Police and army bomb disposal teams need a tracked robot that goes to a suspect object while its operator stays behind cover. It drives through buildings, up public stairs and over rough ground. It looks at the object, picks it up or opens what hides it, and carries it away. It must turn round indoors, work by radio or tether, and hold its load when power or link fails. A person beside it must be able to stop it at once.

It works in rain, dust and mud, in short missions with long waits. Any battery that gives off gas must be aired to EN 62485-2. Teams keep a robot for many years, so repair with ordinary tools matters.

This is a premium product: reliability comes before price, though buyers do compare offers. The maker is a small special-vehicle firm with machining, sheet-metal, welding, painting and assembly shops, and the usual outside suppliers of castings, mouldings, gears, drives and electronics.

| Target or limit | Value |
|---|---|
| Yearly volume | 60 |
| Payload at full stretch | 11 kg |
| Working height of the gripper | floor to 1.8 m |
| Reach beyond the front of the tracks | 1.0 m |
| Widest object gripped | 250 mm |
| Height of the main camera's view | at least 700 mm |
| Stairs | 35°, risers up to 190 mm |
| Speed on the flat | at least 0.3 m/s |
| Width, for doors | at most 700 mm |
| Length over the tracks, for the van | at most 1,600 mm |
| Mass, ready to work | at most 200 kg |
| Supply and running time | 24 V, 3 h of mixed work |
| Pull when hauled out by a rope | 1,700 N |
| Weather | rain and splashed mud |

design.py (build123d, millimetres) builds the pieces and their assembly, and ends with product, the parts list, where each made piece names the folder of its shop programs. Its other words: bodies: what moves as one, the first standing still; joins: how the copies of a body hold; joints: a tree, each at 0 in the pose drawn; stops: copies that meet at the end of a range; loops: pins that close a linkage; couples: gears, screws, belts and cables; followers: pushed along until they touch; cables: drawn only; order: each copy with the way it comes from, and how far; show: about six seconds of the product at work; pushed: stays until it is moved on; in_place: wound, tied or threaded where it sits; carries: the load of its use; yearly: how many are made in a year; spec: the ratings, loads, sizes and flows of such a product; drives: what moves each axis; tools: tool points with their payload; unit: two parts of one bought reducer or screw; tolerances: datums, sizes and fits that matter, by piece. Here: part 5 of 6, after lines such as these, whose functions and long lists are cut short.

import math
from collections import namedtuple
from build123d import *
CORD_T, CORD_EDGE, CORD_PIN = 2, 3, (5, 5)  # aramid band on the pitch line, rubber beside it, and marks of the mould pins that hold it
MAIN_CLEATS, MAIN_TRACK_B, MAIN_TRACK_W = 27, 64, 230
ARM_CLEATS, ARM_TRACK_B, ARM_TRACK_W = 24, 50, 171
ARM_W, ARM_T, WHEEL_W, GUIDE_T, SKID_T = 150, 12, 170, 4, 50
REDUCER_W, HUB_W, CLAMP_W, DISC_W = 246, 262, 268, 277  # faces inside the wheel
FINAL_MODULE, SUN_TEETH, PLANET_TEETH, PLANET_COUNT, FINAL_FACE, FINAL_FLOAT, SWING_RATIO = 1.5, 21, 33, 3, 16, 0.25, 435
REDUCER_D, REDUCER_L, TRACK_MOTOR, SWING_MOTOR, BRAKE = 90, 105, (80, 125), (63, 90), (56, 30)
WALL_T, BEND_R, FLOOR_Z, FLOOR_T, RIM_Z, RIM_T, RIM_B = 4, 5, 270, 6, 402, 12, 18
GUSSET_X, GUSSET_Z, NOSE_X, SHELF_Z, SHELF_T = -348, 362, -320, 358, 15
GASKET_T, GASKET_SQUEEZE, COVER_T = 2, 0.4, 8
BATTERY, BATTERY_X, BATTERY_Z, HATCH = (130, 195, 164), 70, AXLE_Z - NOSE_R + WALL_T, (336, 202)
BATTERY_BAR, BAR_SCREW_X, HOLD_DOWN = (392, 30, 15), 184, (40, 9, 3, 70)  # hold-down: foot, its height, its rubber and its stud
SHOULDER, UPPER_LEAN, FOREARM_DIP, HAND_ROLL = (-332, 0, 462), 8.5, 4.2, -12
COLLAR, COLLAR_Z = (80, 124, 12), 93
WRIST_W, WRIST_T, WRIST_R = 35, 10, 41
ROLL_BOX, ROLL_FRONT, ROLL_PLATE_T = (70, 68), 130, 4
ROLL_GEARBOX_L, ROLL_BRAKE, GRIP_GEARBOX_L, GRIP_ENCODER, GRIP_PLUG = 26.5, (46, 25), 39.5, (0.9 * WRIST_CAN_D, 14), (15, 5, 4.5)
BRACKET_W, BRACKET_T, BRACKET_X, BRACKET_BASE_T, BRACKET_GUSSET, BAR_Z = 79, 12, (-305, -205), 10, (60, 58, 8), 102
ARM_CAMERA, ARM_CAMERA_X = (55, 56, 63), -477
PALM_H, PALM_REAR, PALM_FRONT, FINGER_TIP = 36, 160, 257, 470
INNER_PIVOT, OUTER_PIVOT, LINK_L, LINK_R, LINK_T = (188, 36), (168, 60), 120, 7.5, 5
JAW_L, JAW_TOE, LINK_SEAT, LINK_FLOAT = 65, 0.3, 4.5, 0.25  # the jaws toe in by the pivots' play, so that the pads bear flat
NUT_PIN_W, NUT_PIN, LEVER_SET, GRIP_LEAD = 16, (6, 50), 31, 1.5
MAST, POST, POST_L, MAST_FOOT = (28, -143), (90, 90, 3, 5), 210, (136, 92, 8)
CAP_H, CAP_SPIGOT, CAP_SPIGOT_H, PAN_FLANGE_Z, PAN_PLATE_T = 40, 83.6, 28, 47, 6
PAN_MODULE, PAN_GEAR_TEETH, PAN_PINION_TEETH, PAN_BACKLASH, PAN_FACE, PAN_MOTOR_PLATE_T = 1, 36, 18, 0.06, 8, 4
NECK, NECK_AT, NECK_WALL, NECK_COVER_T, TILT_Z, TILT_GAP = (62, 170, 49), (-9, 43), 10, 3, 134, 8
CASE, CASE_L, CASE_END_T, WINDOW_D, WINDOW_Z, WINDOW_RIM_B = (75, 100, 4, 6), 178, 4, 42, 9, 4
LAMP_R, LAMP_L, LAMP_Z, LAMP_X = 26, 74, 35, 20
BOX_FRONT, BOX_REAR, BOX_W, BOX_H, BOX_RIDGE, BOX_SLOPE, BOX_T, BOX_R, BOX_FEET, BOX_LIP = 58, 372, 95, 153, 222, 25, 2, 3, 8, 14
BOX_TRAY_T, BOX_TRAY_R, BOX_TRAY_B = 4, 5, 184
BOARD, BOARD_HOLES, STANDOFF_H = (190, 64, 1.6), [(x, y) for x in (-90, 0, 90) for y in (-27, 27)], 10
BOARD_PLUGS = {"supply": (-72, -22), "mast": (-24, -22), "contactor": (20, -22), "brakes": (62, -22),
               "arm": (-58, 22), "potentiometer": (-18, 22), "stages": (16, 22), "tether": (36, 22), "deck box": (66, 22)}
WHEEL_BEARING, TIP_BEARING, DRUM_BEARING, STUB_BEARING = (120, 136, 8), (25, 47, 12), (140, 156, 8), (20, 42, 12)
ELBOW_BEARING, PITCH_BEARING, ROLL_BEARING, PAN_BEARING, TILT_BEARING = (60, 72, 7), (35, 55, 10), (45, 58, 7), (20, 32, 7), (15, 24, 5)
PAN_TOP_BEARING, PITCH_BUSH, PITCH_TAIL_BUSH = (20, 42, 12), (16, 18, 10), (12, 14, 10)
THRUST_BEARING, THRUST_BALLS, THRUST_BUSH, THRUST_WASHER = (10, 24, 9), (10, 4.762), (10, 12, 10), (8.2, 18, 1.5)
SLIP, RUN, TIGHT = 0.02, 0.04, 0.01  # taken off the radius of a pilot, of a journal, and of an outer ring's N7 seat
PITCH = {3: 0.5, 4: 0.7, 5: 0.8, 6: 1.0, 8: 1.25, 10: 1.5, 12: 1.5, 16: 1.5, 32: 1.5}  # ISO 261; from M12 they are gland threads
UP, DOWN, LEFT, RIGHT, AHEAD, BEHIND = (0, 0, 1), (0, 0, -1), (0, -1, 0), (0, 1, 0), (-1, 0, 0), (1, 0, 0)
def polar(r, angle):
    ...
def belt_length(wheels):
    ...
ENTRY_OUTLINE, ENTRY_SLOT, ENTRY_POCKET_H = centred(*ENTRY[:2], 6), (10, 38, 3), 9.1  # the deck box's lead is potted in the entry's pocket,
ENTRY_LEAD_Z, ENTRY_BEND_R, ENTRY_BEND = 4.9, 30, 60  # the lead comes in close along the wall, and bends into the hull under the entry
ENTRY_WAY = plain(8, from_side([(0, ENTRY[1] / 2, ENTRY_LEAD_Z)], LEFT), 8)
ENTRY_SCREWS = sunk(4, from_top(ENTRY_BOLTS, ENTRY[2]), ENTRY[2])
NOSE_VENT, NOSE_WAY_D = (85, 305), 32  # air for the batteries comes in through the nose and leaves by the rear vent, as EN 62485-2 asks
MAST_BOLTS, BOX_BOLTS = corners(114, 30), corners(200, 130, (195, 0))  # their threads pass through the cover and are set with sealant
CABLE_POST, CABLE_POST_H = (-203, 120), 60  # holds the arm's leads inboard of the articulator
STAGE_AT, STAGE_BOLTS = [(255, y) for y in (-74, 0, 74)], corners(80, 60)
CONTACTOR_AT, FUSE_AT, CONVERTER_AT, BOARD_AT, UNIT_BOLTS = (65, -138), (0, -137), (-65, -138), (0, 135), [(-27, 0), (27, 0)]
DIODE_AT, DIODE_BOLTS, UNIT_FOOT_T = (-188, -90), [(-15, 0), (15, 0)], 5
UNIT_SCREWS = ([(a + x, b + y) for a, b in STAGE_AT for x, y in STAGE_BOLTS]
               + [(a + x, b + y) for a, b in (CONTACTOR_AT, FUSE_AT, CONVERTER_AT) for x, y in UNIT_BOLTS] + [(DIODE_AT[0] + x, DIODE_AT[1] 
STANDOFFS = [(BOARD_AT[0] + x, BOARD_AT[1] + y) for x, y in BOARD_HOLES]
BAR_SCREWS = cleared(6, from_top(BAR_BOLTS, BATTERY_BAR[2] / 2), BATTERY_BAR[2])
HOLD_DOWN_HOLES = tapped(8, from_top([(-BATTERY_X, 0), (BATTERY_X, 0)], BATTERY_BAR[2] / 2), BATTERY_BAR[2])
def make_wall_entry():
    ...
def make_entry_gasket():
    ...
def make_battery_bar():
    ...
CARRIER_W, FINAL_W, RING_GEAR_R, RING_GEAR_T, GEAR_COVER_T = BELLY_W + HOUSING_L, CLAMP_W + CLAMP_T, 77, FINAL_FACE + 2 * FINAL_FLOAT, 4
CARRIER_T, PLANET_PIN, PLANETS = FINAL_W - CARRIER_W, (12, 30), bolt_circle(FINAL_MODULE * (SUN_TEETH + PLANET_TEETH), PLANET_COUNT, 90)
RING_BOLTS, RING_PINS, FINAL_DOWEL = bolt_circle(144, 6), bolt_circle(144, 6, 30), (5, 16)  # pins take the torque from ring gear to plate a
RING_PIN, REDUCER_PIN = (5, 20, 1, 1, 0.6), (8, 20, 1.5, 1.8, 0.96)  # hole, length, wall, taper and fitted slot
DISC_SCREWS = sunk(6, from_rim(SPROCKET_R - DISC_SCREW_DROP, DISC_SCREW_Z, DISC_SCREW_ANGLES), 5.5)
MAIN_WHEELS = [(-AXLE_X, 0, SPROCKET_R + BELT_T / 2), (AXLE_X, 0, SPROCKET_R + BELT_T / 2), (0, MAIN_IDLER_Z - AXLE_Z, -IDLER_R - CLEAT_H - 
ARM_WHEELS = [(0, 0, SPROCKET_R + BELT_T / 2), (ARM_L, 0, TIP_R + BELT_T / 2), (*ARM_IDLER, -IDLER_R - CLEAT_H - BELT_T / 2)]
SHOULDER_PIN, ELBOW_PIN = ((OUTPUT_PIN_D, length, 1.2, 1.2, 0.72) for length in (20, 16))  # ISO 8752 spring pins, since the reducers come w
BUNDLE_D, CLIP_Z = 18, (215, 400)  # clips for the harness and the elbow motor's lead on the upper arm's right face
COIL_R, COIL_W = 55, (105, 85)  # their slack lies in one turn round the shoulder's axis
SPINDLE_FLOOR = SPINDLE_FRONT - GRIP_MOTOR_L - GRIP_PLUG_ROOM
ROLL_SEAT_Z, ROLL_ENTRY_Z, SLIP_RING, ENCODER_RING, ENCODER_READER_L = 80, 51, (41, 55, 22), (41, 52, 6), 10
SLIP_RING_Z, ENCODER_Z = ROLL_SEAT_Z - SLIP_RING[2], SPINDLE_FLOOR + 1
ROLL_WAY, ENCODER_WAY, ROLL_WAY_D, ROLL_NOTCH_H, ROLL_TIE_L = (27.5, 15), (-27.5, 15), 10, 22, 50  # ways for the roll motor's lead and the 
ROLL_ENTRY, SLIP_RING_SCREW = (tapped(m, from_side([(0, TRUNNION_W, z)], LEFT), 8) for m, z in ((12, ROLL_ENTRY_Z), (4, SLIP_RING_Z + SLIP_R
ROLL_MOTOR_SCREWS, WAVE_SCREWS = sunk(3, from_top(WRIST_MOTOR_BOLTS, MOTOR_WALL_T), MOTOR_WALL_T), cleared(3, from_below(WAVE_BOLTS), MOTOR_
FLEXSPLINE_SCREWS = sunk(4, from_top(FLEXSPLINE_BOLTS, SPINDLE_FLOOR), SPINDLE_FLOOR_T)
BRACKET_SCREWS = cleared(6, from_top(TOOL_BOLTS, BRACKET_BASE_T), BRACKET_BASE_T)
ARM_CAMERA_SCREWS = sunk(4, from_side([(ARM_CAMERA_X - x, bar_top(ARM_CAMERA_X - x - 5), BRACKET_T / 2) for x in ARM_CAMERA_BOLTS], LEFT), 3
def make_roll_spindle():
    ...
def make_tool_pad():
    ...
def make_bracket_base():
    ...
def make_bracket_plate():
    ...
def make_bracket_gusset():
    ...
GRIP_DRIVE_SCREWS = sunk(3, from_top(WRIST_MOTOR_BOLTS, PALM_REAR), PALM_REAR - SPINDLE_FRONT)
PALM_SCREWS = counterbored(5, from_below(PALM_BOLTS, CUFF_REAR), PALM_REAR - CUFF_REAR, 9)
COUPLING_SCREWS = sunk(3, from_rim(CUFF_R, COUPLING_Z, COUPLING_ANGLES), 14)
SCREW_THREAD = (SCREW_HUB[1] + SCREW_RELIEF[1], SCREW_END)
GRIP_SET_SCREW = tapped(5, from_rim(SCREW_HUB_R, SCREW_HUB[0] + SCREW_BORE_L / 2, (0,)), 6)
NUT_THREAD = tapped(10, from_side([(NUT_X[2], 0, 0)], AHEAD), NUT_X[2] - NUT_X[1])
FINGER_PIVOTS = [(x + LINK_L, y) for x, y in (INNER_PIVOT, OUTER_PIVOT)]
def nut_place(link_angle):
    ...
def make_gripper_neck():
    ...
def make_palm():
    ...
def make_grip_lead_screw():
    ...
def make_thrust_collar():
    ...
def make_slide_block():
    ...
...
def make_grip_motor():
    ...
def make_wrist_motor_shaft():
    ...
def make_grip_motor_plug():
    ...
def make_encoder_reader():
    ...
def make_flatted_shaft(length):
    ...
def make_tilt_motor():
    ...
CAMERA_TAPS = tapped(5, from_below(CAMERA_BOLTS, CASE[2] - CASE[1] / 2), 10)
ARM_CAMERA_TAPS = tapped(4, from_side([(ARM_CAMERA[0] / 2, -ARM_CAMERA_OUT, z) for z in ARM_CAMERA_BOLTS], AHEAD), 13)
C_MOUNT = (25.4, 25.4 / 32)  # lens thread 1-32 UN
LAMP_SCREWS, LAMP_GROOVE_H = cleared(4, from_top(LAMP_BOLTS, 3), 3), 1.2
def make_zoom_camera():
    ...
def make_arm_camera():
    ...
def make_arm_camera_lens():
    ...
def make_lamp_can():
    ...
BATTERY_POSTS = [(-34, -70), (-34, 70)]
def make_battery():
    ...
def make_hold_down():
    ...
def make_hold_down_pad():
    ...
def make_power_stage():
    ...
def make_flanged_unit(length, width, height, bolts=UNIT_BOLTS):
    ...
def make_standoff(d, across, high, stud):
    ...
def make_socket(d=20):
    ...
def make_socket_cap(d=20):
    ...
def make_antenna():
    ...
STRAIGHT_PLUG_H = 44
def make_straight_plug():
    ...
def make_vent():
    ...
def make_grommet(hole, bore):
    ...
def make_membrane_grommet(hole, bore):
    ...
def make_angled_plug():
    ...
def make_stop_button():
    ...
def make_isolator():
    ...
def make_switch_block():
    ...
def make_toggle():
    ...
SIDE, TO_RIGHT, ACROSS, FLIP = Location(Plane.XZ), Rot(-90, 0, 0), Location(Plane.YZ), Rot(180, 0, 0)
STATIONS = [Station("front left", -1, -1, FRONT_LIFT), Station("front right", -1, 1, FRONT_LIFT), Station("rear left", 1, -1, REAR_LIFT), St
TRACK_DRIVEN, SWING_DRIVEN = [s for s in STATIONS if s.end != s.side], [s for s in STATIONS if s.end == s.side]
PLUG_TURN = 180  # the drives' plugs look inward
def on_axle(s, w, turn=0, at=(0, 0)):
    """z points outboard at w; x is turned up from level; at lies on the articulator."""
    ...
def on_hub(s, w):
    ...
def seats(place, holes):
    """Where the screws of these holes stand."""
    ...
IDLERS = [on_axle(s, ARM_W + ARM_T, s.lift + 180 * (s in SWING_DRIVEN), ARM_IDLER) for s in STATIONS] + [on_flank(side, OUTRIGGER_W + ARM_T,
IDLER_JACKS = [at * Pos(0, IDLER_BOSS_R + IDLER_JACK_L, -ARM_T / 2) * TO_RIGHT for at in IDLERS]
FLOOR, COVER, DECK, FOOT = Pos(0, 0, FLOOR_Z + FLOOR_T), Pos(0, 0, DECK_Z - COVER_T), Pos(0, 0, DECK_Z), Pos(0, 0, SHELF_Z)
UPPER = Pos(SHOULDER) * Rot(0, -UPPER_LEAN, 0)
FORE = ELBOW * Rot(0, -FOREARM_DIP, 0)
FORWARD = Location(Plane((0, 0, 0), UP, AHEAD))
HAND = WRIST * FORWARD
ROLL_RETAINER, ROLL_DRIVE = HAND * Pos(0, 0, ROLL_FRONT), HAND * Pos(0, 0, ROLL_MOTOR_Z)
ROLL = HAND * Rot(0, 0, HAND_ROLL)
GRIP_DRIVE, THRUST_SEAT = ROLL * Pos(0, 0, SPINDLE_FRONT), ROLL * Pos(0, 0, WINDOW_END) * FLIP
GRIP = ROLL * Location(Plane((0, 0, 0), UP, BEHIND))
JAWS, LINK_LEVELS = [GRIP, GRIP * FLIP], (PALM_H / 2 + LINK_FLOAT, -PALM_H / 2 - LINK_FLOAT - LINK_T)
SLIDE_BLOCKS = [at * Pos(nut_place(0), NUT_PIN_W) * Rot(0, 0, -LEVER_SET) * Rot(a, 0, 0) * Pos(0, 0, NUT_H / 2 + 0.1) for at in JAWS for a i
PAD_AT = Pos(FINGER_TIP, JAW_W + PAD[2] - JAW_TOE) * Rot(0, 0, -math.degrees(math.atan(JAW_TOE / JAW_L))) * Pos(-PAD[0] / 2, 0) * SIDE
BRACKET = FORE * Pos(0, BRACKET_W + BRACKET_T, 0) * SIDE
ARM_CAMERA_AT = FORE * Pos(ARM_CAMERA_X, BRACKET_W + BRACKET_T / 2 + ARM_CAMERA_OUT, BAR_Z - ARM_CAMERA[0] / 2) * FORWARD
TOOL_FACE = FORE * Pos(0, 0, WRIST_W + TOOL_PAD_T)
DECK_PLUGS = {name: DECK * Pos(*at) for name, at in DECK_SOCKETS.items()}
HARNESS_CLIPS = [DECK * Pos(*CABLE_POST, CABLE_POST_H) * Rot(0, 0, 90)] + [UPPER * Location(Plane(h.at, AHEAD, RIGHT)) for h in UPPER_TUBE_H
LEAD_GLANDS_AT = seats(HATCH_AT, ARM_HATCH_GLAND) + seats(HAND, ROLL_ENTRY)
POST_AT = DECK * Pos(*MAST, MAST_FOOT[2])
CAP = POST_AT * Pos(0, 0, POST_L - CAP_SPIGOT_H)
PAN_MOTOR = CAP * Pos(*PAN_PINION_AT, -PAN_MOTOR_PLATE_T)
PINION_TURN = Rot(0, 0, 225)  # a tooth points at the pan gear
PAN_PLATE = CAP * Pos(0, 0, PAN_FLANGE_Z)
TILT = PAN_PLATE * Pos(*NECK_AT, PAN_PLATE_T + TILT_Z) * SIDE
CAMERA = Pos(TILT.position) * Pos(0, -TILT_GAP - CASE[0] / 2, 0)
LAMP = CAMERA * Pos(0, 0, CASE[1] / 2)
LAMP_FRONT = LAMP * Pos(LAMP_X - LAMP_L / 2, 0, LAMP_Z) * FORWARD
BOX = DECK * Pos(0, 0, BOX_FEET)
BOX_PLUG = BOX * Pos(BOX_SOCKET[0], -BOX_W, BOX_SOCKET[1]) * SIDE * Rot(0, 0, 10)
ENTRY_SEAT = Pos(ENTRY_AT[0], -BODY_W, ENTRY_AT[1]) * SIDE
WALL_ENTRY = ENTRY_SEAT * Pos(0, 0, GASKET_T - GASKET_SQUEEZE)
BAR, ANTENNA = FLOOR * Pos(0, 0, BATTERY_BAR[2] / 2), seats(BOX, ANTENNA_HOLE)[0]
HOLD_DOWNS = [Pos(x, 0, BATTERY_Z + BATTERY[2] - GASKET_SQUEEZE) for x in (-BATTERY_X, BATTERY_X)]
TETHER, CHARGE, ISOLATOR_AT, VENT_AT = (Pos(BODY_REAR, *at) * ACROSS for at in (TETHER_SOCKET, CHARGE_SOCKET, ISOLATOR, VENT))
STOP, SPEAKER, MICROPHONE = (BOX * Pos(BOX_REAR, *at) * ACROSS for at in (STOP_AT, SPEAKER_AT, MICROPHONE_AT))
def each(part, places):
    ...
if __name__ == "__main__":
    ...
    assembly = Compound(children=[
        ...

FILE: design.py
        *each(make_button_screw(3, 16), seats(ROLL_DRIVE, WAVE_SCREWS)),  # Circular spline screw
        *each(make_sunk_screw(4, 10), seats(ROLL, FLEXSPLINE_SCREWS)),  # Flexspline screw
        ROLL * make_roll_spindle(),  # Roll spindle-1
        ROLL * Pos(0, 0, SPINDLE_FLOOR) * make_grip_motor_plug(),  # Grip motor plug-1
        ROLL * Pos(0, 0, ENCODER_Z) * make_bush(*ENCODER_RING),  # Roll encoder ring-1
        HAND * Pos(*ENCODER_WAY, ENCODER_Z + ENCODER_RING[2]) * make_encoder_reader(),  # Roll encoder reader-1
        *each(make_inner_ring(ROLL_BEARING), [HAND * Pos(0, 0, z) for z in (ROLL_SEAT_Z, ROLL_FRONT - ROLL_BEARING[2])]),  # Roll bearing inner ring
        *each(make_outer_ring(ROLL_BEARING), [HAND * Pos(0, 0, z) for z in (ROLL_SEAT_Z, ROLL_FRONT - ROLL_BEARING[2])]),  # Roll bearing outer ring
        HAND * Pos(0, 0, SLIP_RING_Z) * make_bush(47.2, SLIP_RING[1] - 2 * SLIP, SLIP_RING[2] - 0.5),  # Slip ring stator-1
        HAND * Pos(0, 0, SLIP_RING_Z) * make_bush(SLIP_RING[0], 47, SLIP_RING[2]),  # Slip ring rotor-1
        seats(HAND, SLIP_RING_SCREW)[0] * Pos(0, 0, -0.5 - SLIP) * make_set_screw(4, 6),  # Slip ring set screw-1
        FORE * Pos(0, 0, WRIST_W) * make_tool_pad(),  # Tool pad-1
        TOOL_FACE * make_bracket_base(),  # Bracket base-1
        *each(make_button_screw(6, 20), seats(TOOL_FACE, BRACKET_SCREWS)),  # Bracket screw
        BRACKET * make_bracket_plate(),  # Bracket plate-1
        *each(make_bracket_gusset(), [TOOL_FACE * Pos(x, BRACKET_W, BRACKET_BASE_T) * Rot(0, 0, 180) * ACROSS for x in (BRACKET_X[0] + 12, BRACKET_X[1] - 4)]),  # Bracket gusset
        ARM_CAMERA_AT * make_arm_camera(),  # Arm camera-1
        ARM_CAMERA_AT * Pos(0, 0, ARM_CAMERA[2]) * make_arm_camera_lens(),  # Arm camera lens-1
        ARM_CAMERA_AT * FLIP * make_round([(0, 0), (7, 0), (7, 22), (4, 45), (0, 45)]),  # Arm camera plug-1
        *each(make_sunk_screw(4, 40), seats(BRACKET, ARM_CAMERA_SCREWS)),  # Arm camera screw

        ROLL * make_gripper_neck(),  # Gripper neck-1
        *each(make_sunk_screw(3, 16), seats(ROLL, COUPLING_SCREWS)),  # Coupling screw
        GRIP_DRIVE * make_wrist_gearbox(GRIP_GEARBOX_L),  # Grip gearbox-1
        GRIP_DRIVE * make_grip_motor(),  # Grip motor-1
        GRIP_DRIVE * make_wrist_motor_shaft(),  # Grip motor shaft-1
        ROLL * Pos(0, 0, PALM_REAR) * make_bush(*THRUST_WASHER),  # Thrust washer-1
        ROLL * make_grip_lead_screw(),  # Grip lead screw-1
        seats(ROLL, GRIP_SET_SCREW)[0] * make_set_screw(5, 6),  # Grip set screw-1
        ROLL * make_thrust_collar(),  # Thrust collar-1
        THRUST_SEAT * Pos(0, 0, THRUST_BEARING[2]) * FLIP * make_shaft_washer(),  # Thrust bearing shaft washer-1
        THRUST_SEAT * Pos(0, 0, THRUST_BEARING[2] / 2) * make_caged_balls(),  # Thrust bearing balls-1
        THRUST_SEAT * make_housing_washer(),  # Thrust bearing housing washer-1
        ROLL * Pos(0, 0, PALM_FRONT) * FLIP * make_bush(THRUST_BUSH[0], THRUST_BUSH[1] + 0.05, THRUST_BUSH[2]),  # Palm bush-1
        *each(make_sunk_screw(3, 12), seats(ROLL, GRIP_DRIVE_SCREWS)),  # Grip motor screw
        GRIP * make_palm(),  # Palm-1
        *each(make_cap_screw(5, 25), seats(ROLL, PALM_SCREWS)),  # Palm screw
        GRIP * Pos(nut_place(0), 0) * make_grip_nut(),  # Grip nut-1
        *each(make_dowel(*NUT_PIN), [at * Pos(nut_place(0), NUT_PIN_W, -NUT_PIN[1] / 2) for at in JAWS]),  # Grip nut pin
        *each(make_slide_block(), SLIDE_BLOCKS),  # Slide block
        *each(make_inner_link(), [at * Pos(*INNER_PIVOT, z) for at in JAWS for z in LINK_LEVELS]),  # Inner link
        *each(make_outer_link(), [at * Pos(*OUTER_PIVOT, z) for at in JAWS for z in LINK_LEVELS]),  # Outer link
        *each(make_finger(), JAWS),  # Finger
        *each(make_finger_pad(), [at * PAD_AT for at in JAWS]),  # Finger pad
        *each(make_shoulder_screw(), [at * Pos(*p) * Rot(a, 0, 0) * Pos(0, 0, PALM_H / 2 - LINK_SEAT) for at in JAWS for p in (INNER_PIVOT, OUTER_PIVOT, *FINGER_PIVOTS) for a in (0, 180)]),  # Link screw

        DECK * Pos(*MAST) * make_mast_foot(),  # Mast foot-1
        *each(make_button_screw(6, 16), seats(DECK * Pos(*MAST), MAST_SCREWS)),  # Mast screw
        POST_AT * make_mast_post(),  # Mast post-1
        CAP * make_post_cap(),  # Post cap-1
        *each(make_button_screw(5, 12), seats(POST_AT, POST_SCREWS)),  # Post cap screw
        CAP * Pos(0, 0, -PAN_MOTOR_PLATE_T) * make_pan_motor_plate(),  # Pan motor plate-1
        *each(make_cap_screw(4, 12), seats(CAP * Pos(0, 0, -PAN_MOTOR_PLATE_T), PAN_MOTOR_PLATE_SCREWS)),  # Pan motor plate screw
        PAN_MOTOR * make_gear_motor(*PAN_GEAR_MOTOR, 16, 8, PAN_MOTOR_TAPS),  # Pan motor-1
        PAN_MOTOR * PINION_TURN * make_flatted_shaft(20),  # Pan motor shaft-1
        *each(make_sunk_screw(3, 10), seats(CAP * Pos(0, 0, -PAN_MOTOR_PLATE_T), PAN_MOTOR_SCREWS)),  # Pan motor screw
        CAP * Pos(*PAN_PINION_AT, 1) * PINION_TURN * make_pan_pinion(),  # Pan pinion-1
        seats(CAP * Pos(*PAN_PINION_AT, 1) * PINION_TURN, PAN_PINION_HOLE)[0] * Pos(0, 0, -0.5) * make_set_screw(3, 4),  # Pinion set screw-1
        CAP * Pos(0, 0, 1) * make_pan_gear(),  # Pan gear-1
        seats(CAP * Pos(0, 0, 1), PAN_GEAR_HOLE)[0] * make_set_screw(4, 6),  # Pan gear set screw-1
        CAP * make_pan_spindle(),  # Pan spindle-1
        CAP * Pos(PAN_STOP_R, 0, CAP_H - PAN_PIN_OUT) * make_dowel(*PAN_STOP_PIN),  # Pan stop pin-1
        CAP * Pos(0, 0, CAP_H - PAN_GROOVE_H) * make_pan_stop_ring(),  # Pan stop ring-1
        CAP * Pos(0, 0, PAN_BEARING_Z) * make_inner_ring(PAN_BEARING),  # Pan bearing inner ring-1
        CAP * Pos(0, 0, PAN_BEARING_Z) * make_outer_ring(PAN_BEARING),  # Pan bearing outer ring-1
        CAP * Pos(0, 0, PAN_TOP_BEARING_Z - PAN_SPACER_T) * make_pan_spacer(),  # Pan spacer-1
        CAP * Pos(0, 0, PAN_TOP_BEARING_Z) * make_inner_ring(PAN_TOP_BEARING),  # Pan top bearing inner ring-1
        CAP * Pos(0, 0, PAN_TOP_BEARING_Z) * make_outer_ring(PAN_TOP_BEARING),  # Pan top bearing outer ring-1
        PAN_PLATE * make_pan_plate(),  # Pan plate-1
        PAN_PLATE * make_spindle_bung(),  # Spindle bung-1
        *each(make_cap_screw(5, 12), seats(PAN_PLATE, PAN_SCREWS)),  # Pan plate screw
        TILT * make_tilt_housing(),  # Tilt housing-1
        *each(make_sunk_screw(5, 16), seats(PAN_PLATE, NECK_SCREWS)),  # Tilt housing screw
        TILT * Pos(0, 0, -NECK[2] - NECK_COVER_T) * make_tilt_cover(),  # Tilt cover-1
        *each(make_button_screw(3, 10), seats(TILT * Pos(0, 0, -NECK[2] - NECK_COVER_T), NECK_COVER_SCREWS)),  # Tilt cover screw
        TILT * Pos(0, 0, -NECK_WALL) * make_tilt_motor(),  # Tilt motor-1
        TILT * Pos(0, 0, -NECK_WALL) * Rot(0, 0, 90) * make_flatted_shaft(17.5),  # Tilt motor shaft-1
        *each(make_sunk_screw(4, 16), seats(TILT, TILT_MOTOR_SCREWS)),  # Tilt motor screw
        TILT * FLIP * make_inner_ring(TILT_BEARING),  # Tilt bearing inner ring-1
        TILT * FLIP * make_outer_ring(TILT_BEARING),  # Tilt bearing outer ring-1
        TILT * make_tilt_hub(),  # Tilt hub-1
        TILT * Pos(0, -TILT_STOP_R, -TILT_PIN_OUT) * make_dowel(*TILT_STOP_PIN),  # Tilt stop pin-1
        *each(make_sunk_screw(4, 12), seats(TILT, TILT_HUB_SCREWS)),  # Tilt hub screw
        seats(TILT, TILT_HUB_HOLE)[0] * Pos(0, 0, -2) * make_set_screw(4, 16),  # Tilt set screw-1
        CAMERA * make_camera_case(),  # Camera case-1
        CAMERA * Pos(-CASE_L / 2 - CASE_END_T, 0) * ACROSS * make_camera_front(),  # Camera front-1
        CAMERA * Pos(-CASE_L / 2 - CASE_END_T, 0, WINDOW_Z) * ACROSS * make_window_rim(),  # Window rim-1
        CAMERA * Pos(-CASE_L / 2, 0, WINDOW_Z) * ACROSS * make_round([(0, 0), (26, 0), (26, 3), (0, 3)]),  # Camera window-1
        CAMERA * Pos(CASE_L / 2, 0) * ACROSS * make_camera_gasket(),  # Camera gasket-1
        CAMERA * Pos(CASE_BACK_X, 0) * ACROSS * make_camera_back(),  # Camera back-1
        *each(make_button_screw(4, 10), seats(CAMERA, CASE_BACK_SCREWS)),  # Camera back screw
        CAMERA * make_zoom_camera(),  # Zoom camera-1
        *each(make_button_screw(5, 10), seats(CAMERA, CAMERA_SCREWS)),  # Zoom camera screw
        LAMP * make_lamp_can(),  # Lamp-1
        LAMP * Pos(LAMP_X, 0, LAMP_GROOVE_H / 2) * make_o_ring(12, 1.5),  # Lamp O-ring-1
        LAMP_FRONT * make_round([(15, -3), (20, -3), (20, -8), (LAMP_R, -8), (LAMP_R, 0, 1.5), (15, 0)]),  # Lamp bezel-1
        LAMP_FRONT * make_round([(0, -8), (20, -8), (20, -3), (0, -3)]),  # Lamp glass-1
        *each(make_button_screw(4, 8), seats(LAMP, LAMP_SCREWS)),  # Lamp screw

        BOX * make_deck_box_tray(),  # Deck box tray-1
        *each(make_bush(6.4, 16, BOX_FEET), [DECK * Pos(*p) for p in BOX_BOLTS]),  # Deck box spacer
        *each(make_button_screw(6, 20), seats(BOX, BOX_SCREWS)),  # Deck box screw
        BOX * make_deck_box_hood(),  # Deck box hood-1
        BOX * Pos(BOX_FRONT, 0, 0) * ACROSS * make_deck_box_front(),  # Deck box front-1
        BOX * Pos(0, BOX_T - BOX_W, 0) * SIDE * make_deck_box_left_side(),  # Deck box left side-1
        BOX * Pos(0, BOX_W, 0) * SIDE * make_deck_box_right_side(),  # Deck box right side-1
        *each(make_button_screw(4, 8), seats(BOX, HOOD_SCREWS)),  # Hood screw
        BOX * Pos(*LINK_UNIT_AT, BOX_TRAY_T) * make_flanged_unit(134, 100, 50, LINK_UNIT_BOLTS),  # Link unit-1
        *each(make_cap_screw(4, 10), [BOX * Pos(*LINK_UNIT_AT) * Pos(*p, BOX_TRAY_T + UNIT_FOOT_T) for p in LINK_UNIT_BOLTS]),  # Link unit screw
        ANTENNA * make_antenna(),  # Antenna-1
        ANTENNA * Pos(0, 0, -BOX_T) * FLIP * make_panel_nut(16, 19, 4),  # Antenna nut-1
        *each(make_toggle(), seats(BOX, TOGGLES)),  # Toggle switch
        *each(make_panel_nut(6, 9, 2), seats(BOX, TOGGLES)),  # Toggle nut
        STOP * make_stop_button(),  # Stop button-1
        STOP * Pos(0, 0, -BOX_T) * make_switch_block(),  # Stop contact block-1
        SPEAKER * Pos(0, 0, -BOX_T) * make_round([(22, 0), (25, 0), (25, -3), (14, -9), (14, -16), (0, -16), (0, -5), (8, -6)]),  # Speaker-1
        MICROPHONE * Pos(0, 0, -BOX_T) * make_round([(0, 0), (4.85, 0), (4.85, -6.7), (0, -6.7)]),  # Microphone-1
        *each(make_socket(), [BOX_PLUG, TETHER]),  # Panel socket
        *each(make_socket(), DECK_PLUGS.values()),  # Deck socket
        *each(make_straight_plug(), DECK_PLUGS.values()),  # Deck plug
        *each(make_panel_nut(20, 24, 4), [at * Pos(0, 0, -COVER_T) * FLIP for at in DECK_PLUGS.values()]),  # Deck socket nut
        *each(make_panel_nut(20, 24, 4), [at * Pos(0, 0, -t) * FLIP for at, t in ((BOX_PLUG, BOX_T), (TETHER, WALL_T))]),  # Panel nut
        BOX_PLUG * make_angled_plug(),  # Deck box plug-1
        TETHER * make_socket_cap(),  # Socket cap-1
        CHARGE * make_socket(16),  # Charge socket-1
        CHARGE * Pos(0, 0, -WALL_T) * FLIP * make_panel_nut(16, 19, 4),  # Charge socket nut-1
        CHARGE * make_socket_cap(16),  # Charge socket cap-1
        *each(make_vent(), [VENT_AT, Pos(NOSE_X, *NOSE_VENT) * FORWARD]),  # Hull vent
        ENTRY_SEAT * make_entry_gasket(),  # Entry gasket-1
        WALL_ENTRY * make_wall_entry(),  # Wall entry-1
        *each(make_sunk_screw(4, 16), seats(WALL_ENTRY, ENTRY_SCREWS)),  # Wall entry screw

        *each(make_battery(), [Rot(0, 0, a) * Pos(BATTERY_X, 0, BATTERY_Z) for a in (180, 0)]),  # Battery
        BAR * make_battery_bar(),  # Battery bar-1
        *each(make_hold_down(), HOLD_DOWNS),  # Hold-down
        *each(make_hold_down_pad(), HOLD_DOWNS),  # Hold-down pad
        *each(make_panel_nut(8, 13, 4), seats(BAR, HOLD_DOWN_HOLES)),  # Hold-down nut
        *each(make_cap_screw(6, 25), seats(BAR, BAR_SCREWS)),  # Battery bar screw
        *each(make_power_stage(), [FLOOR * Pos(*p) for p in STAGE_AT]),  # Power stage
        FLOOR * Pos(*CONTACTOR_AT) * make_flanged_unit(44, 50, 62),  # Contactor-1
        FLOOR * Pos(*FUSE_AT) * make_flanged_unit(44, 58, 30),  # Fuse block-1
        FLOOR * Pos(*CONVERTER_AT) * make_flanged_unit(44, 54, 26),  # Converter-1
        FLOOR * Pos(*DIODE_AT) * make_flanged_unit(22, 25, 12, DIODE_BOLTS),  # Return diode-1
        *each(make_cap_screw(4, 10), [FLOOR * Pos(*p, UNIT_FOOT_T) for p in UNIT_SCREWS]),  # Unit screw
        *each(make_standoff(3, 5.5, STANDOFF_H, 6), [FLOOR * Pos(*p) for p in STANDOFFS]),  # Board standoff
        FLOOR * Pos(*BOARD_AT, STANDOFF_H) * make_command_board(),  # Command board-1
        *each(make_button_screw(3, 6), [FLOOR * Pos(*p, STANDOFF_H + BOARD[2]) for p in STANDOFFS]),  # Board screw
        ISOLATOR_AT * Pos(0, 0, -WALL_T) * make_isolator(),  # Isolator switch-1
        ISOLATOR_AT * make_panel_nut(22, 27, 5),  # Isolator nut-1
        seats(TILT, [NECK_WAY_HOLE])[0] * make_grommet(*NECK_GROMMET),  # Neck grommet-1
        TILT * Pos(CASE_WAY_X, 2 * WINDOW_Z, TILT_GAP) * FLIP * make_membrane_grommet(*CASE_GROMMET),  # Camera grommet-1
    ])


# ================================================================ The product
GREY, SLATE, TREAD, RED = "#8e9094 paint", "#66767a paint", "#5d5748 rubber", "#b02018 rubber"
PLATE, SHEET, STEEL, STAINLESS = "aluminium 6061-T6", "aluminium 5052-H32", "alloy steel 42CrMo4", "stainless steel 303"


def made(material, finish, *names, **more):
    return {name: {"folder": name.lower().replace(" ", "_"), "material": material, "finish": finish, **more} for name in names}


def standard(size, *names, finish="stainless steel"):
    return {name: {"bought": size, "finish": finish} for name in names}


def female(holes):
    return [{"male": False, "d": h.tap, "pitch": PITCH[h.tap], "from": h.at, "to": tuple(Vector(h.at) + Vector(h.along) * h.thread)} for h in holes]


def thread(d, pitch, start, end, male=True):
    return [{"male": male, "d": d, "pitch": pitch, "from": (0, 0, start), "to": (0, 0, end)}]


def unit(title, *parts):
    """Parts of one bought unit: name, material, finish, grams, and threads if it has any."""
    return {name: {"bought": title, "material": material, "finish": finish, "grams": grams, **({"threads": threads[0]} if threads else {})}
            for name, material, finish, grams, *threads in parts}


def thin_bearing(name, size, grams):
    title = "sealed thin section ball bearing {} x {} x {}".format(*size)
    return unit(title, *[(f"{name} {which} ring", "bearing steel", "steel", grams / 2) for which in ("inner", "outer")])


def dowel(name, d, length):
    return unit(f"hardened dowel pin {d} m6 x {length}, steel, ISO 8734", (name, "hardened steel", "steel", round(0.00785 * math.pi * d * d / 4 * length, 1)))


def spring_pin(name, size, shear, grams):
    return unit(f"slotted spring pin ISO 8752 {size[0]} x {size[1]}, heavy duty, {shear} kN", (name, "spring steel", "oiled spring steel", grams))


def grommet(name, title, grams):
    return {name: {"bought": f"{title}, {GROMMET_WALL} mm panel", "material": "rubber", "finish": "black rubber", "grams": grams, "flexible": True}}


def track_cord(name, wheels, width, grams):
    title = f"endless woven aramid belt {width - 2 * CORD_EDGE} x {CORD_T} x {belt_length(wheels):.0f}, dipped for bonding, 200 N/mm at 1 % stretch"
    return unit(title, (name, "aramid fabric", "#c9b04a fabric", grams))


def some(name, count=1, lot=0):
    """The copies of a piece, counted off in lots."""
    return [f"{name}-{lot * count + k + 1}" for k in range(count)]


def first(*names):
    return [f"{name}-1" for name in names]


def rings(name, number=1):
    return [f"{name} inner ring-{number}", f"{name} outer ring-{number}"]


def point(place, *at):
    return tuple((place * Pos(*at or (0, 0, 0))).position)


def way(place, local=UP):
    return tuple((place * Pos(local)).position - place.position)


def put(copies, source=None, travel=40):
    return {"put": [copies] if isinstance(copies, str) else copies, **({"from": source, "travel": travel} if source else {})}


def screw_in(copies, places):
    return [put(copy, way(at), 30) for copy, at in zip(copies, places)]


def group(name, *steps):
    return {"group": name, "steps": list(steps)}


def hinge(name, on, at, axis, span=None, moves=None):
    return {"name": name, "type": "hinge", "on": on, "moves": moves or name, "at": at, "axis": axis, **({"range": span} if span else {})}


def joined(how, copy, *others):
    return [[copy, other, how] for other in others]


def drive_of(s):
    """The pieces of a station's drive: reducer, output shaft, motor, rotor, brake."""
    kind = "Track" if s in TRACK_DRIVEN else "Articulator"
    return [f"{kind} {part}-{1 + (s.end > 0)}" for part in ("reducer", "output shaft", "motor", "rotor", "brake and encoder")]


def articulator_of(s):
    return f"{s.name.split()[0]} articulator"


def planets_of(s):
    """Body, copy and axis point of each planet in a station's last gear stage."""
    copies = some("Planet gear", PLANET_COUNT, int(s.end > 0))
    return [(f"{s.name} planet {k}", copy, point(on_axle(s, FINAL_W + RING_GEAR_T / 2, PLUG_TURN), *p)) for k, (copy, p) in enumerate(zip(copies, PLANETS), 1)]


def arm_copies(k, s):
    ends = {"Bearing clamp ring": 1} if s in TRACK_DRIVEN else {"Output plate": 1, "Output plate pin": 6, "Ring gear": 1, "Ring gear pin": 6, "Gear cover": 1, "Ring gear screw": 6, "Torsion tube": 1}
    own = [copy for name, count in ends.items() for copy in some(name, count, int(s.end > 0))]
    counts = {"Swing sleeve": 1, "Sleeve flanged bush": 1, "Sleeve bush": 1, "Articulator arm": 1, "Sleeve screw": 6, "Sleeve pin": 2, "Wheel bearing inner ring": 2, "Sleeve end screw": 6,
              "Tip axle": 1, "Tip axle screw": 4, "Tip bearing inner ring": 2, "Tip cap": 1, "Tip cap screw": 1, "Arm skid": 1, "Arm skid bolt": 2, "Torsion flange": 1,
              "Torsion screw": 4, "Torsion pin": 2, "Articulator track": 1, "Articulator track cord": 1, "Wheel spacer": 1,
              "Idler axle": 1, "Idler foot": 1, "Idler bolt": 1, "Idler nut": 1, "Idler jack screw": 1}
    return own + [copy for name, count in counts.items() for copy in some(name, count, k)]


def wheel_copies(k, s):
    n = int(s.end > 0)
    own = some("Drive hub", 1, n) + some("Drive disc", 1, n) + some("Drive hub screw", 6, n) + drive_of(s)[1:2] if s in TRACK_DRIVEN else some("Wheel disc", 1, n)
    return own + some("Double sprocket", 1, k) + some("Wheel bearing outer ring", 2, k) + some("Wheel guide ring", 1, k) + some("Wheel guide screw", 4, k) + some("Disc screw", 3, k)

def station_steps(k, s):
    n, c, out, inn = int(s.end > 0), k + 1, (0, s.side, 0), (0, -s.side, 0)
    seal, end_screws = put(f"Shaft seal-{c}", out, 45), put(some("Sleeve end screw", 6, k), out)
    disc_screws = screw_in(some("Disc screw", 3, k), seats(on_hub(s, WHEEL_W), DISC_SCREWS))
    if s in TRACK_DRIVEN:
        face = [put(some("Reducer pin", 3, k) + some("Reducer screw", 6, n), out), seal]
        end = [put(some("Bearing clamp ring", 1, n), out), end_screws]
        disc = [group(f"{s.name} disc", put(some("Drive disc", 1, n)), put(some("Drive hub", 1, n), inn), put(some("Drive hub screw", 6, n), out)), put(f"@{s.name} disc", out)]
    else:
        face = [put(some("Reducer pin", 3, k) + some("Carrier pin", 3, n), out), seal,
                group(f"{s.name} carrier", put(some("Planet carrier", 1, n)), put(some("Planet pin", PLANET_COUNT, n), out)),
                put(f"@{s.name} carrier", out), put(some("Carrier screw", 6, n), out, 60)]
        end = [put(some("Output plate", 1, n), out), put(some("Output plate pin", 6, n), out), end_screws,
               group(f"{s.name} ring gear", put(some("Ring gear", 1, n)), put(some("Ring gear pin", 6, n), inn)), put(f"@{s.name} ring gear", out)]
        disc = [put(some("Planet gear", PLANET_COUNT, n) + some("Sun gear", 1, n), out), put(some("Gear cover", 1, n), out),
                put(some("Ring gear screw", 6, n), out), put(some("Wheel disc", 1, n), out)]
    return [
        group(f"{s.name} drive", put(f"Gear housing-{c}"), put(f"Reducer O-ring-{c}", inn), put(drive_of(s), inn, 170), *face, put(f"Housing O-ring-{c}", inn, 160)),
        put(some("Gear housing pin", 3, k), out), put(f"@{s.name} drive", out, 170), put(some("Gear housing screw", 6, k), out, 160),
        group(f"{s.name} arm", put(f"Swing sleeve-{c}"), put(f"Sleeve bush-{c}", inn, 110), put(f"Sleeve flanged bush-{c}", inn), put(f"Articulator arm-{c}", inn),
              put(some("Sleeve pin", 2, k) + some("Sleeve screw", 6, k), inn),
              group(f"{s.name} wheel", put(f"Double sprocket-{c}"), put(rings("Wheel bearing", 2 * k + 1), inn), put(f"Wheel spacer-{c}", out, 115),
                    put(rings("Wheel bearing", 2 * k + 2), out), put(f"Wheel guide ring-{c}", inn), put(some("Wheel guide screw", 4, k), inn)),
              put(f"@{s.name} wheel", out, 115), *end, *idler_nut_steps(k),
              put(f"Tip axle-{c}", out), put(some("Tip axle screw", 4, k), inn), put(rings("Tip bearing", 2 * k + 1), out, 60),
              group(f"{s.name} tip", put(f"Tip sprocket-{c}"), put(f"Tip guide ring-{c}", inn), put(some("Tip guide screw", 5, k), inn)),
              put(f"@{s.name} tip", out, 70), put(rings("Tip bearing", 2 * k + 2), out), put(f"Tip cap-{c}", out), put(f"Tip cap screw-{c}", out),
              put(f"Arm skid-{c}", out, 140), put(some("Arm skid bolt", 2, k), out, 80)),
        put(f"@{s.name} arm", out, 160), *disc, *disc_screws]


def idler_nut_steps(k):
    return [put(f"Idler nut-{k + 1}", way(IDLERS[k], DOWN), 20), put(f"Idler jack screw-{k + 1}", way(IDLER_JACKS[k]), 25)]


def idler_steps(k):
    c, out, inn = k + 1, way(IDLERS[k]), way(IDLERS[k], DOWN)
    return [group(f"idler {c}", put(f"Idler roller-{c}"), put(f"Idler bush-{2 * k + 1}", inn), put(f"Idler bush-{2 * k + 2}", out), put(f"Idler axle-{c}", out, 70),
                  put(f"Idler foot-{c}", inn)),
            put(f"@idler {c}", out, 140), put(f"Idler bolt-{c}", out, 90)]


def cable(d, *points, finish="black rubber"):
    return {"d": d, "finish": finish, "through": [list(p) for p in points]}


def via(body, place, *points):
    """Points of a cable in that place's coordinates; a pair is a point with the cable's direction."""
    return [(body, point(place, *p[0]), way(place, p[1])) if len(p) == 2 else (body, point(place, *p)) for p in points]


def on_hull(*points):
    return via("hull", Pos(0, 0, 0), *points)


def plug(name, aside=0, heading=DOWN):
    x, y = BOARD_PLUGS[name]
    return (BOARD_AT[0] + x + aside, BOARD_AT[1] + y, FLOOR_Z + FLOOR_T + STANDOFF_H + BOARD[2]), heading


def drive_leads(k, s):
    """A chassis drive's leads rise between battery and bulkhead: motor and encoder to the stage of its side, brake to the board."""
    socket = on_axle(s, REDUCER_W - REDUCER_L - (TRACK_MOTOR if s in TRACK_DRIVEN else SWING_MOTOR)[1] - 11, PLUG_TURN) * Pos(BRAKE[0] / 2 + 10, 0, 0)
    over = [(-150, s.side * 42, 240), (-100, s.side * 40, 275), (120, s.side * 50, 285)] if s.end < 0 else [(145, s.side * 85, 255), (165, s.side * 88, 290)]
    return [cable(8, *via("hull", socket, ((0, 0, 3), BEHIND)), *on_hull((s.end * 150, s.side * 36, 175), *over, ((212, s.side * (74 + 14 * s.end), 293), BEHIND))),
            cable(3, *via("hull", socket, ((0, 0, -4), BEHIND)),
                  *on_hull((s.end * 158, s.side * 26, 175), (s.end * 158, s.side * 30, 250), (s.end * 110, s.side * 30 + 25, 310), (55 + 2 * k, 95, 325), plug("brakes", 3 * k - 4.5)))]


def under_deck(name):
    return via("hull", DECK_PLUGS[name], ((0, 0, -14), UP))


def from_deck(name):
    return via("hull", DECK_PLUGS[name], ((0, 0, STRAIGHT_PLUG_H), UP))


def through_clip(body, clip, d, heading, aside):
    return via(body, clip, (tuple(Vector(clip_eye(d)) + Vector(aside)), heading))


def up_the_arm(name, out):
    """From the deck through the post's clip, once round the shoulder's axis, and up the clips on the arm; out is its place in the bundle."""
    def coil(*angles):
        return [((x * COIL_R, COIL_W[0] + (COIL_W[1] - COIL_W[0]) * (a - 90) / 270 + out, z * COIL_R), (-z, 0, x)) for a in angles for x, z in [polar(1, a)]]

    return (from_deck(name) + through_clip("hull", HARNESS_CLIPS[0], BUNDLE_D, RIGHT, (out, 0, 0)) + via("hull", Pos(SHOULDER), *coil(90, 150, 210))
            + via("upper arm", UPPER, *coil(290, 360), (42, 78 + out, COLLAR_Z + COLLAR[2]))
            + [p for clip in HARNESS_CLIPS[1:] for p in through_clip("upper arm", clip, BUNDLE_D, RIGHT, (0, 0, out))])


def through_entry():
    """Over the cover's edge, down the entry's way, and round its bend into the hull."""
    along, inward = polar(1, ENTRY_BEND)
    bend_end = (0, ENTRY_SLOT[1] / 2 - ENTRY_BEND_R * inward, ENTRY_LEAD_Z - ENTRY_BEND_R * (1 - along))
    return via("hull", WALL_ENTRY, ((10.5, 51, -3.5), (-0.8, -1, 1.1)), (ENTRY_WAY[0].at, LEFT), ((0, ENTRY_SLOT[1] / 2, ENTRY_LEAD_Z), LEFT), (bend_end, (0, -along, -inward)))


def out_through(body, gland):
    return via(body, LEAD_GLANDS_AT[gland], ((0, 0, -8), UP), ((0, 0, 22), UP))


def in_the_post(x, y):
    return via("hull", DECK_PLUGS["mast"], ((x, y, STRAIGHT_PLUG_H), UP))


def up_the_mast(side):
    """From the plug in the post's foot through the hollow pan spindle and its bung."""
    x = side * HEAD_LEAD_X
    return in_the_post(x, -2) + via("hull", CAP, ((x - 20, -20, -80), UP), ((x, 0, -10), UP)) + via("neck", CAP, ((x, 0, PAN_FLANGE_Z + PAN_PLATE_T), UP))


JAW_NAMES = ("left", "right")
IDLER_NAMES = [f"{s.name} idler" for s in STATIONS] + ["left idler", "right idler"]
JOINT_NAMES = ("shoulder", "elbow")
TRACKS = list(zip(some("Articulator track", 4) + some("Main track", 2), some("Articulator track cord", 4) + some("Main track cord", 2)))
AHEAD_OF_HAND, BEHIND_HAND, ABOVE_GRIP, BELOW_GRIP = way(HAND), way(HAND, DOWN), way(GRIP), way(GRIP, DOWN)
POST_X, POST_Y, POST_Z, STRIP_Z = BATTERY_X + BATTERY_POSTS[1][0], BATTERY_POSTS[1][1], BATTERY_Z + BATTERY[2] + 8, FLOOR_Z + FLOOR_T + 24

product = {
    "name": "Six-track bomb disposal robot",
    "yearly": 60,
    "pieces": {
        **made(SHEET, GREY, "Belly shell", "Bulkhead", "Battery tray", "Hull floor", "Left wall", "Right wall", "Front wall", "Rear wall", "Nose plate"),
        **made(PLATE, GREY, "Hull side", "Tow eye", "Shoulder deck", "Hull rim", "Top cover", "Outrigger tube", "Outrigger plate", "Articulator arm", "Double sprocket",
               "Wheel guide ring", "Drive disc", "Wheel disc", "Tip sprocket", "Tip guide ring", "Shoulder foot", "Drive cheek", "Bearing cheek", "Motor cone", "Shoulder drum",
               "Drum saddle", "Arm base plate", "Upper arm tube", "Knee tube", "Elbow drum", "Left fork cheek", "Right fork cheek", "Yoke", "Forearm tube", "Left wrist plate",
               "Right wrist plate", "Chain cover", "Roll housing", "Roll motor housing", "Roll retainer", "Tool pad", "Bracket base", "Gripper neck", "Palm", "Finger", "Mast foot",
               "Mast post", "Post cap", "Pan plate", "Tilt housing", "Tilt cover", "Camera case", "Camera front", "Camera back", "Forearm rest", "Forearm hatch"),
        **made(PLATE, "black paint", "Wall entry"), **made(PLATE, "aluminium", "Battery bar"),
        **made(PLATE, "#74797f paint", "Bracket plate", "Bracket gusset"),
        **made(PLATE, "anodised aluminium", "Gear housing", "Swing sleeve", "Wheel spacer", "Bearing clamp ring", "Tip cap", "Idler roller", "Pan motor plate", "Pan spindle", "Tilt hub",
               "Gear cover", "Roll motor plate"),
        **made(SHEET, SLATE, "Deck box tray", "Deck box hood", "Deck box front", "Deck box left side", "Deck box right side"),
        **made(STEEL, "zinc steel", "Output plate", "Drive hub", "Drive trunnion", "Plain trunnion", "Shoulder coupling", "Elbow coupling", "Pitch shaft", "Tip axle", "Inner link",
               "Planet carrier", "Idler nut"),
        **made(STAINLESS, "stainless steel", "Idler axle", "Idler foot", "Roll spindle", "Pan pinion", "Thrust collar"),
        **made(STAINLESS, "stainless steel", "Grip lead screw", threads=thread(10, GRIP_LEAD, *SCREW_THREAD)),
        **made("stainless steel 304", "stainless steel", "Outer link", "Pan stop ring", "Pan spacer"),
        **made("structural steel S355", GREY, "Torsion tube", "Torsion flange"),
        **made("phosphor bronze", "bronze", "Slide block", "Pan gear", "Chain shoe"), **made("phosphor bronze", "bronze", "Grip nut", threads=female(NUT_THREAD)),
        **made("HDPE", "#b4b0aa plastic", "Main skid", "Arm skid"),
        **made("rubber NR", TREAD, "Main track", "Articulator track"),
        **made("rubber EPDM", "black rubber", "Cover gasket", "Battery liner", "Finger pad", "Forearm buffer", "Forearm end plug", "Hatch gasket", "Spindle bung", "Camera gasket",
               "Entry gasket", "Window rim"),
        **made("FR4", "green plastic", "Command board"),

        # Screws are set with medium thread locker, dowels with retaining compound. Zinc-plated and blackened socket screws carry drive loads and are class 10.9.
        **standard("ISO10642 M3x10", "Pan motor screw", "Roll motor screw"), **standard("ISO10642 M3x12", "Grip motor screw"), **standard("ISO10642 M3x16", "Coupling screw", finish="zinc steel"),
        **standard("ISO10642 M4x12", "Wheel guide screw", "Tip guide screw", "Roll plate screw", "Tilt hub screw"), **standard("ISO10642 M4x16", "Tilt motor screw"),
        **standard("ISO10642 M4x16", "Wall entry screw"),
        **standard("ISO10642 M4x10", "Flexspline screw", finish="blackened steel"), **standard("ISO10642 M4x16", "Sleeve end screw", finish="blackened steel"),
        **standard("ISO10642 M4x25", "Ring gear screw", finish="blackened steel"), **standard("ISO10642 M4x40", "Arm camera screw"),
        **standard("ISO10642 M5x16", "Cover screw", "Cone screw", "Tilt housing screw"), **standard("ISO10642 M5x40", "Chain cover screw"),
        **standard("ISO10642 M6x16", "Drive hub screw", "Gear housing screw", finish="blackened steel"), **standard("ISO10642 M6x12", "Disc screw"),
        **standard("ISO10642 M6x25", "Reducer screw", "Pitch motor screw", finish="zinc steel"), **standard("ISO10642 M6x30", "Shoulder motor screw"), **standard("ISO10642 M6x60", "Elbow motor screw"),
        **standard("ISO10642 M6x40", "Carrier screw", finish="zinc steel"), **standard("ISO10642 M8x25", "Shoulder output screw", finish="zinc steel"), **standard("ISO10642 M10x25", "Tip cap screw"),
        **standard("ISO7380 M3x6", "Board screw"), **standard("ISO7380 M3x10", "Tilt cover screw"), **standard("ISO7380 M4x8", "Lamp screw", "Hood screw"),
        **standard("ISO7380 M4x10", "Camera back screw", "Hatch screw"), **standard("ISO7380 M5x8", "Clip screw"),
        **standard("ISO7380 M5x10", "Zoom camera screw"), **standard("ISO7380 M5x12", "Post cap screw"), **standard("ISO7380 M6x8", "Forearm drain screw"),
        **standard("ISO7380 M3x16", "Circular spline screw", finish="blackened steel"),
        **standard("ISO7380 M6x16", "Mast screw"), **standard("ISO7380 M6x20", "Tip axle screw", "Bracket screw", "Deck box screw"), **standard("ISO7380 M6x25", "Sleeve screw"),
        **standard("ISO4762 M4x10", "Link unit screw", "Unit screw"),
        **standard("ISO4762 M4x12", "Potentiometer screw", "Pan motor plate screw"), **standard("ISO4762 M4x20", "Trunnion screw"),
        **standard("ISO4762 M6x25", "Battery bar screw"), **standard("ISO4762 M5x12", "Pan plate screw"), **standard("ISO4762 M5x25", "Palm screw"),
        **standard("ISO4762 M6x75", "Joint reducer screw", finish="zinc steel"), **standard("ISO4762 M8x20", "Torsion screw", "Elbow output screw", finish="zinc steel"),
        **standard("ISO4762 M10x25", "Shoulder bolt"), **standard("ISO4762 M10x60", "Idler bolt", finish="zinc steel"), **standard("ISO4762 M5x60", "Roll housing screw", finish="zinc steel"),
        **standard("ISO4026 M3x4", "Pinion set screw"), **standard("ISO4026 M4x6", "Pan gear set screw", "Slip ring set screw"), **standard("ISO4026 M6x20", "Idler jack screw", finish="zinc steel"),
        **standard("ISO4026 M5x6", "Grip set screw"), **standard("ISO4026 M4x16", "Tilt set screw"), **standard("ISO4026 M8x16", "Chain jack screw"),
        **standard("ISO4035 M8", "Hold-down nut"),
        **dowel("Output plate pin", *FINAL_DOWEL), **dowel("Shoulder dowel", 8, 24), **dowel("Sleeve pin", 6, 24), **dowel("Trunnion pin", 5, 20), **dowel("Grip nut pin", *NUT_PIN),
        # The reducers' pins are hollow, so their faces are bedded on flange sealant.
        **dowel("Gear housing pin", 8, 20), **spring_pin("Reducer pin", REDUCER_PIN, 42.76, 4.4), **dowel("Torsion pin", 8, 20), **dowel("Cheek pin", 6, 20), **dowel("Fork pin", 6, 20),
        **dowel("Pan stop pin", *PAN_STOP_PIN), **dowel("Tilt stop pin", *TILT_STOP_PIN),
        **spring_pin("Shoulder output pin", SHOULDER_PIN, 26.04, 2.6), **spring_pin("Elbow output pin", ELBOW_PIN, 26.04, 2.1),
        **dowel("Carrier pin", 8, 26), **dowel("Planet pin", *PLANET_PIN), **spring_pin("Ring gear pin", RING_PIN, 17.54, 1.82),
        **standard("ORING 97x2", "Housing O-ring", finish="black rubber"), **standard("ORING 89x2", "Reducer O-ring", finish="black rubber"),
        **unit("O-ring 12 x 1.5, FKM, ISO 3601", ("Lamp O-ring", "rubber FKM", "black rubber", 0.14)), **standard("GLAND M12", "Lead gland", finish="nickel"),
        **standard("BEARING 6005", "Tip bearing inner ring", "Tip bearing outer ring"),
        **standard("BEARING 6004", "Stub bearing inner ring", "Stub bearing outer ring", "Pan top bearing inner ring", "Pan top bearing outer ring"),
        **standard("BEARING 6804", "Pan bearing inner ring", "Pan bearing outer ring"), **standard("BEARING 6802", "Tilt bearing inner ring", "Tilt bearing outer ring"),
        **thin_bearing("Wheel bearing", WHEEL_BEARING, 150), **thin_bearing("Drum bearing", DRUM_BEARING, 180), **thin_bearing("Elbow bearing", ELBOW_BEARING, 50),
        **thin_bearing("Roll bearing", ROLL_BEARING, 40),
        **unit("thrust ball bearing 51100, 10 x 24 x 9", *[(f"Thrust bearing {part}", "bearing steel 100Cr6", "steel", grams)
                                                           for part, grams in (("housing washer", 7.4), ("balls", 5), ("shaft washer", 7.6))]),
        **unit("plain thrust washer 8.2 x 18 x 1.5, sintered bronze", ("Thrust washer", "sintered bronze", "bronze", 2)),
        **unit("laminated shim ring 35 x 40 x 1.5, stainless steel, peels in steps of 0.05", ("Pitch shim", "stainless steel", "stainless steel", 3.3)),
        **unit("wrapped plain bush 10 x 12 x 10, steel-backed PTFE", ("Palm bush", "steel and PTFE", "zinc steel", 2.5)),
        **unit("sealed ball bearing 35 x 55 x 10 with snap ring, 6907 NR, 7.2 kN static",
               ("Pitch bearing inner ring", "bearing steel", "steel", 33), ("Pitch bearing outer ring", "bearing steel", "steel", 44)),
        **unit("flanged plain bush 100 x 105 x 27, plastic", ("Sleeve flanged bush", "acetal (POM)", "dark grey plastic", 38)),
        **unit("plain bush 100 x 105 x 70, plastic", ("Sleeve bush", "acetal (POM)", "dark grey plastic", 79)),
        **unit("wrapped plain bush 16 x 18 x 10, steel-backed PTFE", ("Pitch shaft bush", "steel and PTFE", "zinc steel", 4)),
        **unit("wrapped plain bush 12 x 14 x 10, steel-backed PTFE", ("Pitch tail bush", "steel and PTFE", "zinc steel", 3)),
        **unit("flanged plain bush 25 x 28 x 21, plastic", ("Idler bush", "acetal (POM)", "dark grey plastic", 4.5)),  # pressed in, its bore closes to 25.04
        **unit("rotary shaft seal 35 x 52 x 7, type AS, nbr", ("Shaft seal", "rubber NBR", "black rubber", 14)),
        **unit("hex flange bolt M8 x 60, class 8.8, zinc plated, DIN 6921", ("Arm skid bolt", "steel", "zinc steel", 31, thread(8, 1.25, 0, -60)),
               ("Main skid bolt", "steel", "zinc steel", 31, thread(8, 1.25, 0, -60))),
        **unit("shoulder screw 8 x 10, M6, ISO 7379, class 12.9, nickel plated", ("Link screw", "hardened steel", "nickel", 11.1, thread(6, 1, 0, -11))),
        **unit("low head socket screw M8 x 25, zinc plated, DIN 7984", *[(name, "steel", "zinc steel", 13, thread(8, 1.25, 0, -25)) for name in ("Cheek screw", "Fork screw")]),
        **unit("screw plug M12 x 1.5, DIN 908", ("Hull plug", "steel", "blackened steel", 13, thread(12, 1.5, 0, -12))),
        **unit("levelling foot M8 x 70, base 40, rubber pad, 200 kg",
               ("Hold-down", "steel", "zinc steel", 65, thread(8, 1.25, HOLD_DOWN[1], HOLD_DOWN[1] + HOLD_DOWN[3])), ("Hold-down pad", "rubber NBR", "black rubber", 5)),
        **unit("coated stainless loop clamp for a bundle of 18 mm, M5", ("Harness clip", "stainless steel", "black plastic", 9.2)),
        **unit("coated stainless loop clamp for a bundle of 10 mm, M5", ("Lead clip", "stainless steel", "black plastic", 6.5)),
        **unit("hexagon standoff M5 x 60, male-female, 10 across flats, stainless steel",
               ("Cable post", "stainless steel", "stainless steel", 41, thread(5, 0.8, 0, -7) + thread(5, 0.8, CABLE_POST_H, CABLE_POST_H - 8, False))),
        **unit("hexagon standoff M3 x 10, male-female, brass", ("Board standoff", "brass", "nickel", 2, thread(3, 0.5, 0, -6) + thread(3, 0.5, STANDOFF_H, 3, False))),
        **grommet("Neck grommet", "rubber grommet for a 10 mm hole, 10 x 4", 0.7),
        **grommet("Camera grommet", "rubber membrane grommet for a 20 mm hole, sealing on a 4 mm lead", 1.7),
        **unit("hooded vent plug M32 x 1.5 with mesh, 5.3 cm2 open, IP55", ("Hull vent", "PA6", "black plastic", 18, thread(32, 1.5, 0, -10))),
        # At a track's peak pull of 1.7 kN its band stretches 0.15 %, or 0.1 mm on a lug's pitch.
        **track_cord("Main track cord", MAIN_WHEELS, MAIN_TRACK_B, 230), **track_cord("Articulator track cord", ARM_WHEELS, ARM_TRACK_B, 155),
        **unit("aluminium spacer 6.4 x 16 x 8", ("Deck box spacer", "aluminium", "aluminium", 3.6)),

        **unit("planetary gear motor 90 mm, 24 V 450 W, 100 to 1, 30 rpm, 110 N m, with spring brake and encoder",
               ("Track reducer", "steel", "blackened steel", 1700, female(REDUCER_TAPS)), ("Track output shaft", "steel", "steel", 1700), ("Track motor", "steel", "black paint", 1900),
               ("Track rotor", "steel and copper", "copper", 1100), ("Track brake and encoder", "steel", "zinc steel", 380)),
        **unit("planetary gear motor 90 mm, 24 V 150 W, 435 to 1, 7 rpm, 125 N m, 250 N m in a shock, with spring brake and multi-turn absolute encoder",
               ("Articulator reducer", "steel", "blackened steel", 1700, female(REDUCER_TAPS)), ("Articulator output shaft", "steel", "steel", 2000),
               ("Articulator motor", "steel", "black paint", 850), ("Articulator rotor", "steel and copper", "copper", 450), ("Articulator brake and encoder", "steel", "zinc steel", 380)),
        **unit("planetary gear set, module 1.5, 16 wide, 21, 3 x 33 and 87 teeth, case-hardened, with bushed planets, 500 N m at the ring",
               ("Sun gear", "hardened steel", "steel", 58), ("Planet gear", "hardened steel", "steel", 225), ("Ring gear", "hardened steel", "blackened steel", 645)),
        **unit("worm gearbox motor 24 V 150 W, 50 to 1, 66 rpm, 9 N m, with spring brake and multi-turn absolute encoder",
               ("Joint motor", "aluminium and steel", GREY, 1050, female(WORM_TAPS)), ("Joint worm wheel", "bronze", "bronze", 220), ("Joint rotor", "steel and copper", "copper", 380),
               ("Joint brake and encoder", "steel", GREY, 260)),
        **unit("planetary reducer 100 mm, sealed flange output, 50 to 1, 400 N m", ("Joint reducer", "steel", "blackened steel", 1600), ("Joint reducer input", "steel", "steel", 80),
               ("Joint reducer output", "steel", "steel", 1400, female(JOINT_OUTPUT_TAPS))),
        **unit("planetary gear motor 52 mm with hollow-shaft bevel head, 24 V 40 W, 880 to 1, 3.4 rpm, 45 N m, with spring brake and multi-turn absolute encoder",
               ("Pitch motor", "steel and aluminium", "black paint", 1650, female(PITCH_DRIVE_TAPS)), ("Pitch motor output", "steel", "steel", 80)),
        **unit("planetary gear motor 36 mm, 24 V, 1100 rpm, 0.2 N m, with spring brake 46 x 25",
               ("Roll gearbox", "steel and zinc", "steel", 122, female(WRIST_MOTOR_TAPS)), ("Roll motor", "zinc steel", "grey zinc steel", 405), ("Roll motor shaft", "steel C45", "steel", 11)),
        **unit("strain wave reducer, short cup (CSD) component set 17, 120 to 1, 16 N m, 60 x 12.5",
               ("Circular spline", "cast iron", "steel", 46), ("Flexspline", "alloy steel", "steel", 23, female(FLEXSPLINE_TAPS)), ("Wave generator", "bearing steel", "steel", 45)),
        **unit("planetary gear motor 36 mm, 24 V, 60 rpm, 3 N m, encoder",
               ("Grip gearbox", "steel and zinc", "steel", 181.7, female(WRIST_MOTOR_TAPS)), ("Grip motor", "zinc steel", "grey zinc steel", 227), ("Grip motor shaft", "steel C45", "steel", 11)),
        **unit("magnetic encoder ring 41 x 52 x 6, two tracks", ("Roll encoder ring", "steel", "blackened steel", 35)),
        **unit("magnetic encoder reader 10 x 10, absolute, 5 V", ("Roll encoder reader", "PBT-GF30", "black plastic", 1.5)),
        **unit("planetary gear motor 36 mm, 24 V 4 W, 7 rpm, 1.5 N m, with multi-turn absolute encoder",
               ("Pan motor", "steel", "zinc steel", 410, female(PAN_MOTOR_TAPS)), ("Pan motor shaft", "steel", "steel", 12)),
        **unit("worm gear motor 24 V 5 W, 3.5 rpm, 3.5 N m, 58 x 40, self-locking, with multi-turn absolute encoder",
               ("Tilt motor", "zinc alloy", "zinc steel", 390, female(TILT_MOTOR_TAPS)), ("Tilt motor shaft", "steel", "steel", 11)),
        **unit("sealed rotary potentiometer 5 kohm, 340 degrees, knurled shaft", ("Potentiometer", "PBT-GF30", "black plastic", 35), ("Potentiometer shaft", "stainless steel", "steel", 5)),
        **unit("through-bore slip ring 41 x 55 x 22, 6 circuits, 24 V 3 A", ("Slip ring stator", "PBT-GF30", "black plastic", 26), ("Slip ring rotor", "PBT-GF30", "brass", 24)),
        **unit("blind-mating plug, 6 pins, 24 V 3 A", ("Grip motor plug", "PBT-GF30", "black plastic", 7)),
        **unit("sprocket 08B-1, 15 teeth, hardened, hexagon bore 13", ("Wrist sprocket", "steel", "steel", 235)),
        **unit("sprocket 08B-1, 11 teeth, hardened, hexagon bore 13", ("Motor sprocket", "steel", "steel", 105)),
        **unit("roller chain 08B-1, simplex, 34 pitches", ("Wrist chain", "steel", "steel", 298)),

        **unit("sealed colour camera 12 V 2 W with plug",
               ("Arm camera", "aluminium", "#a9adb5 paint", 260, female(ARM_CAMERA_TAPS) + thread(*C_MOUNT, ARM_CAMERA[2], ARM_CAMERA[2] - 5, False)),
               ("Arm camera plug", "PA6", "black plastic", 15)),
        **unit("sealed C-mount lens 8 mm with hood", ("Arm camera lens", "aluminium and glass", "black paint", 150, thread(*C_MOUNT, 0, -4))),
        **unit("zoom block camera 12 V 4 W", ("Zoom camera", "steel and glass", "black paint", 380, female(CAMERA_TAPS))),
        **unit("glass window 52 x 3", ("Camera window", "glass", "clear", 16)),
        **unit("sealed halogen spot lamp 24 V 20 W with foot", ("Lamp", "aluminium", "aluminium", 150), ("Lamp bezel", "aluminium", "black paint", 15), ("Lamp glass", "glass", "white plastic", 15)),
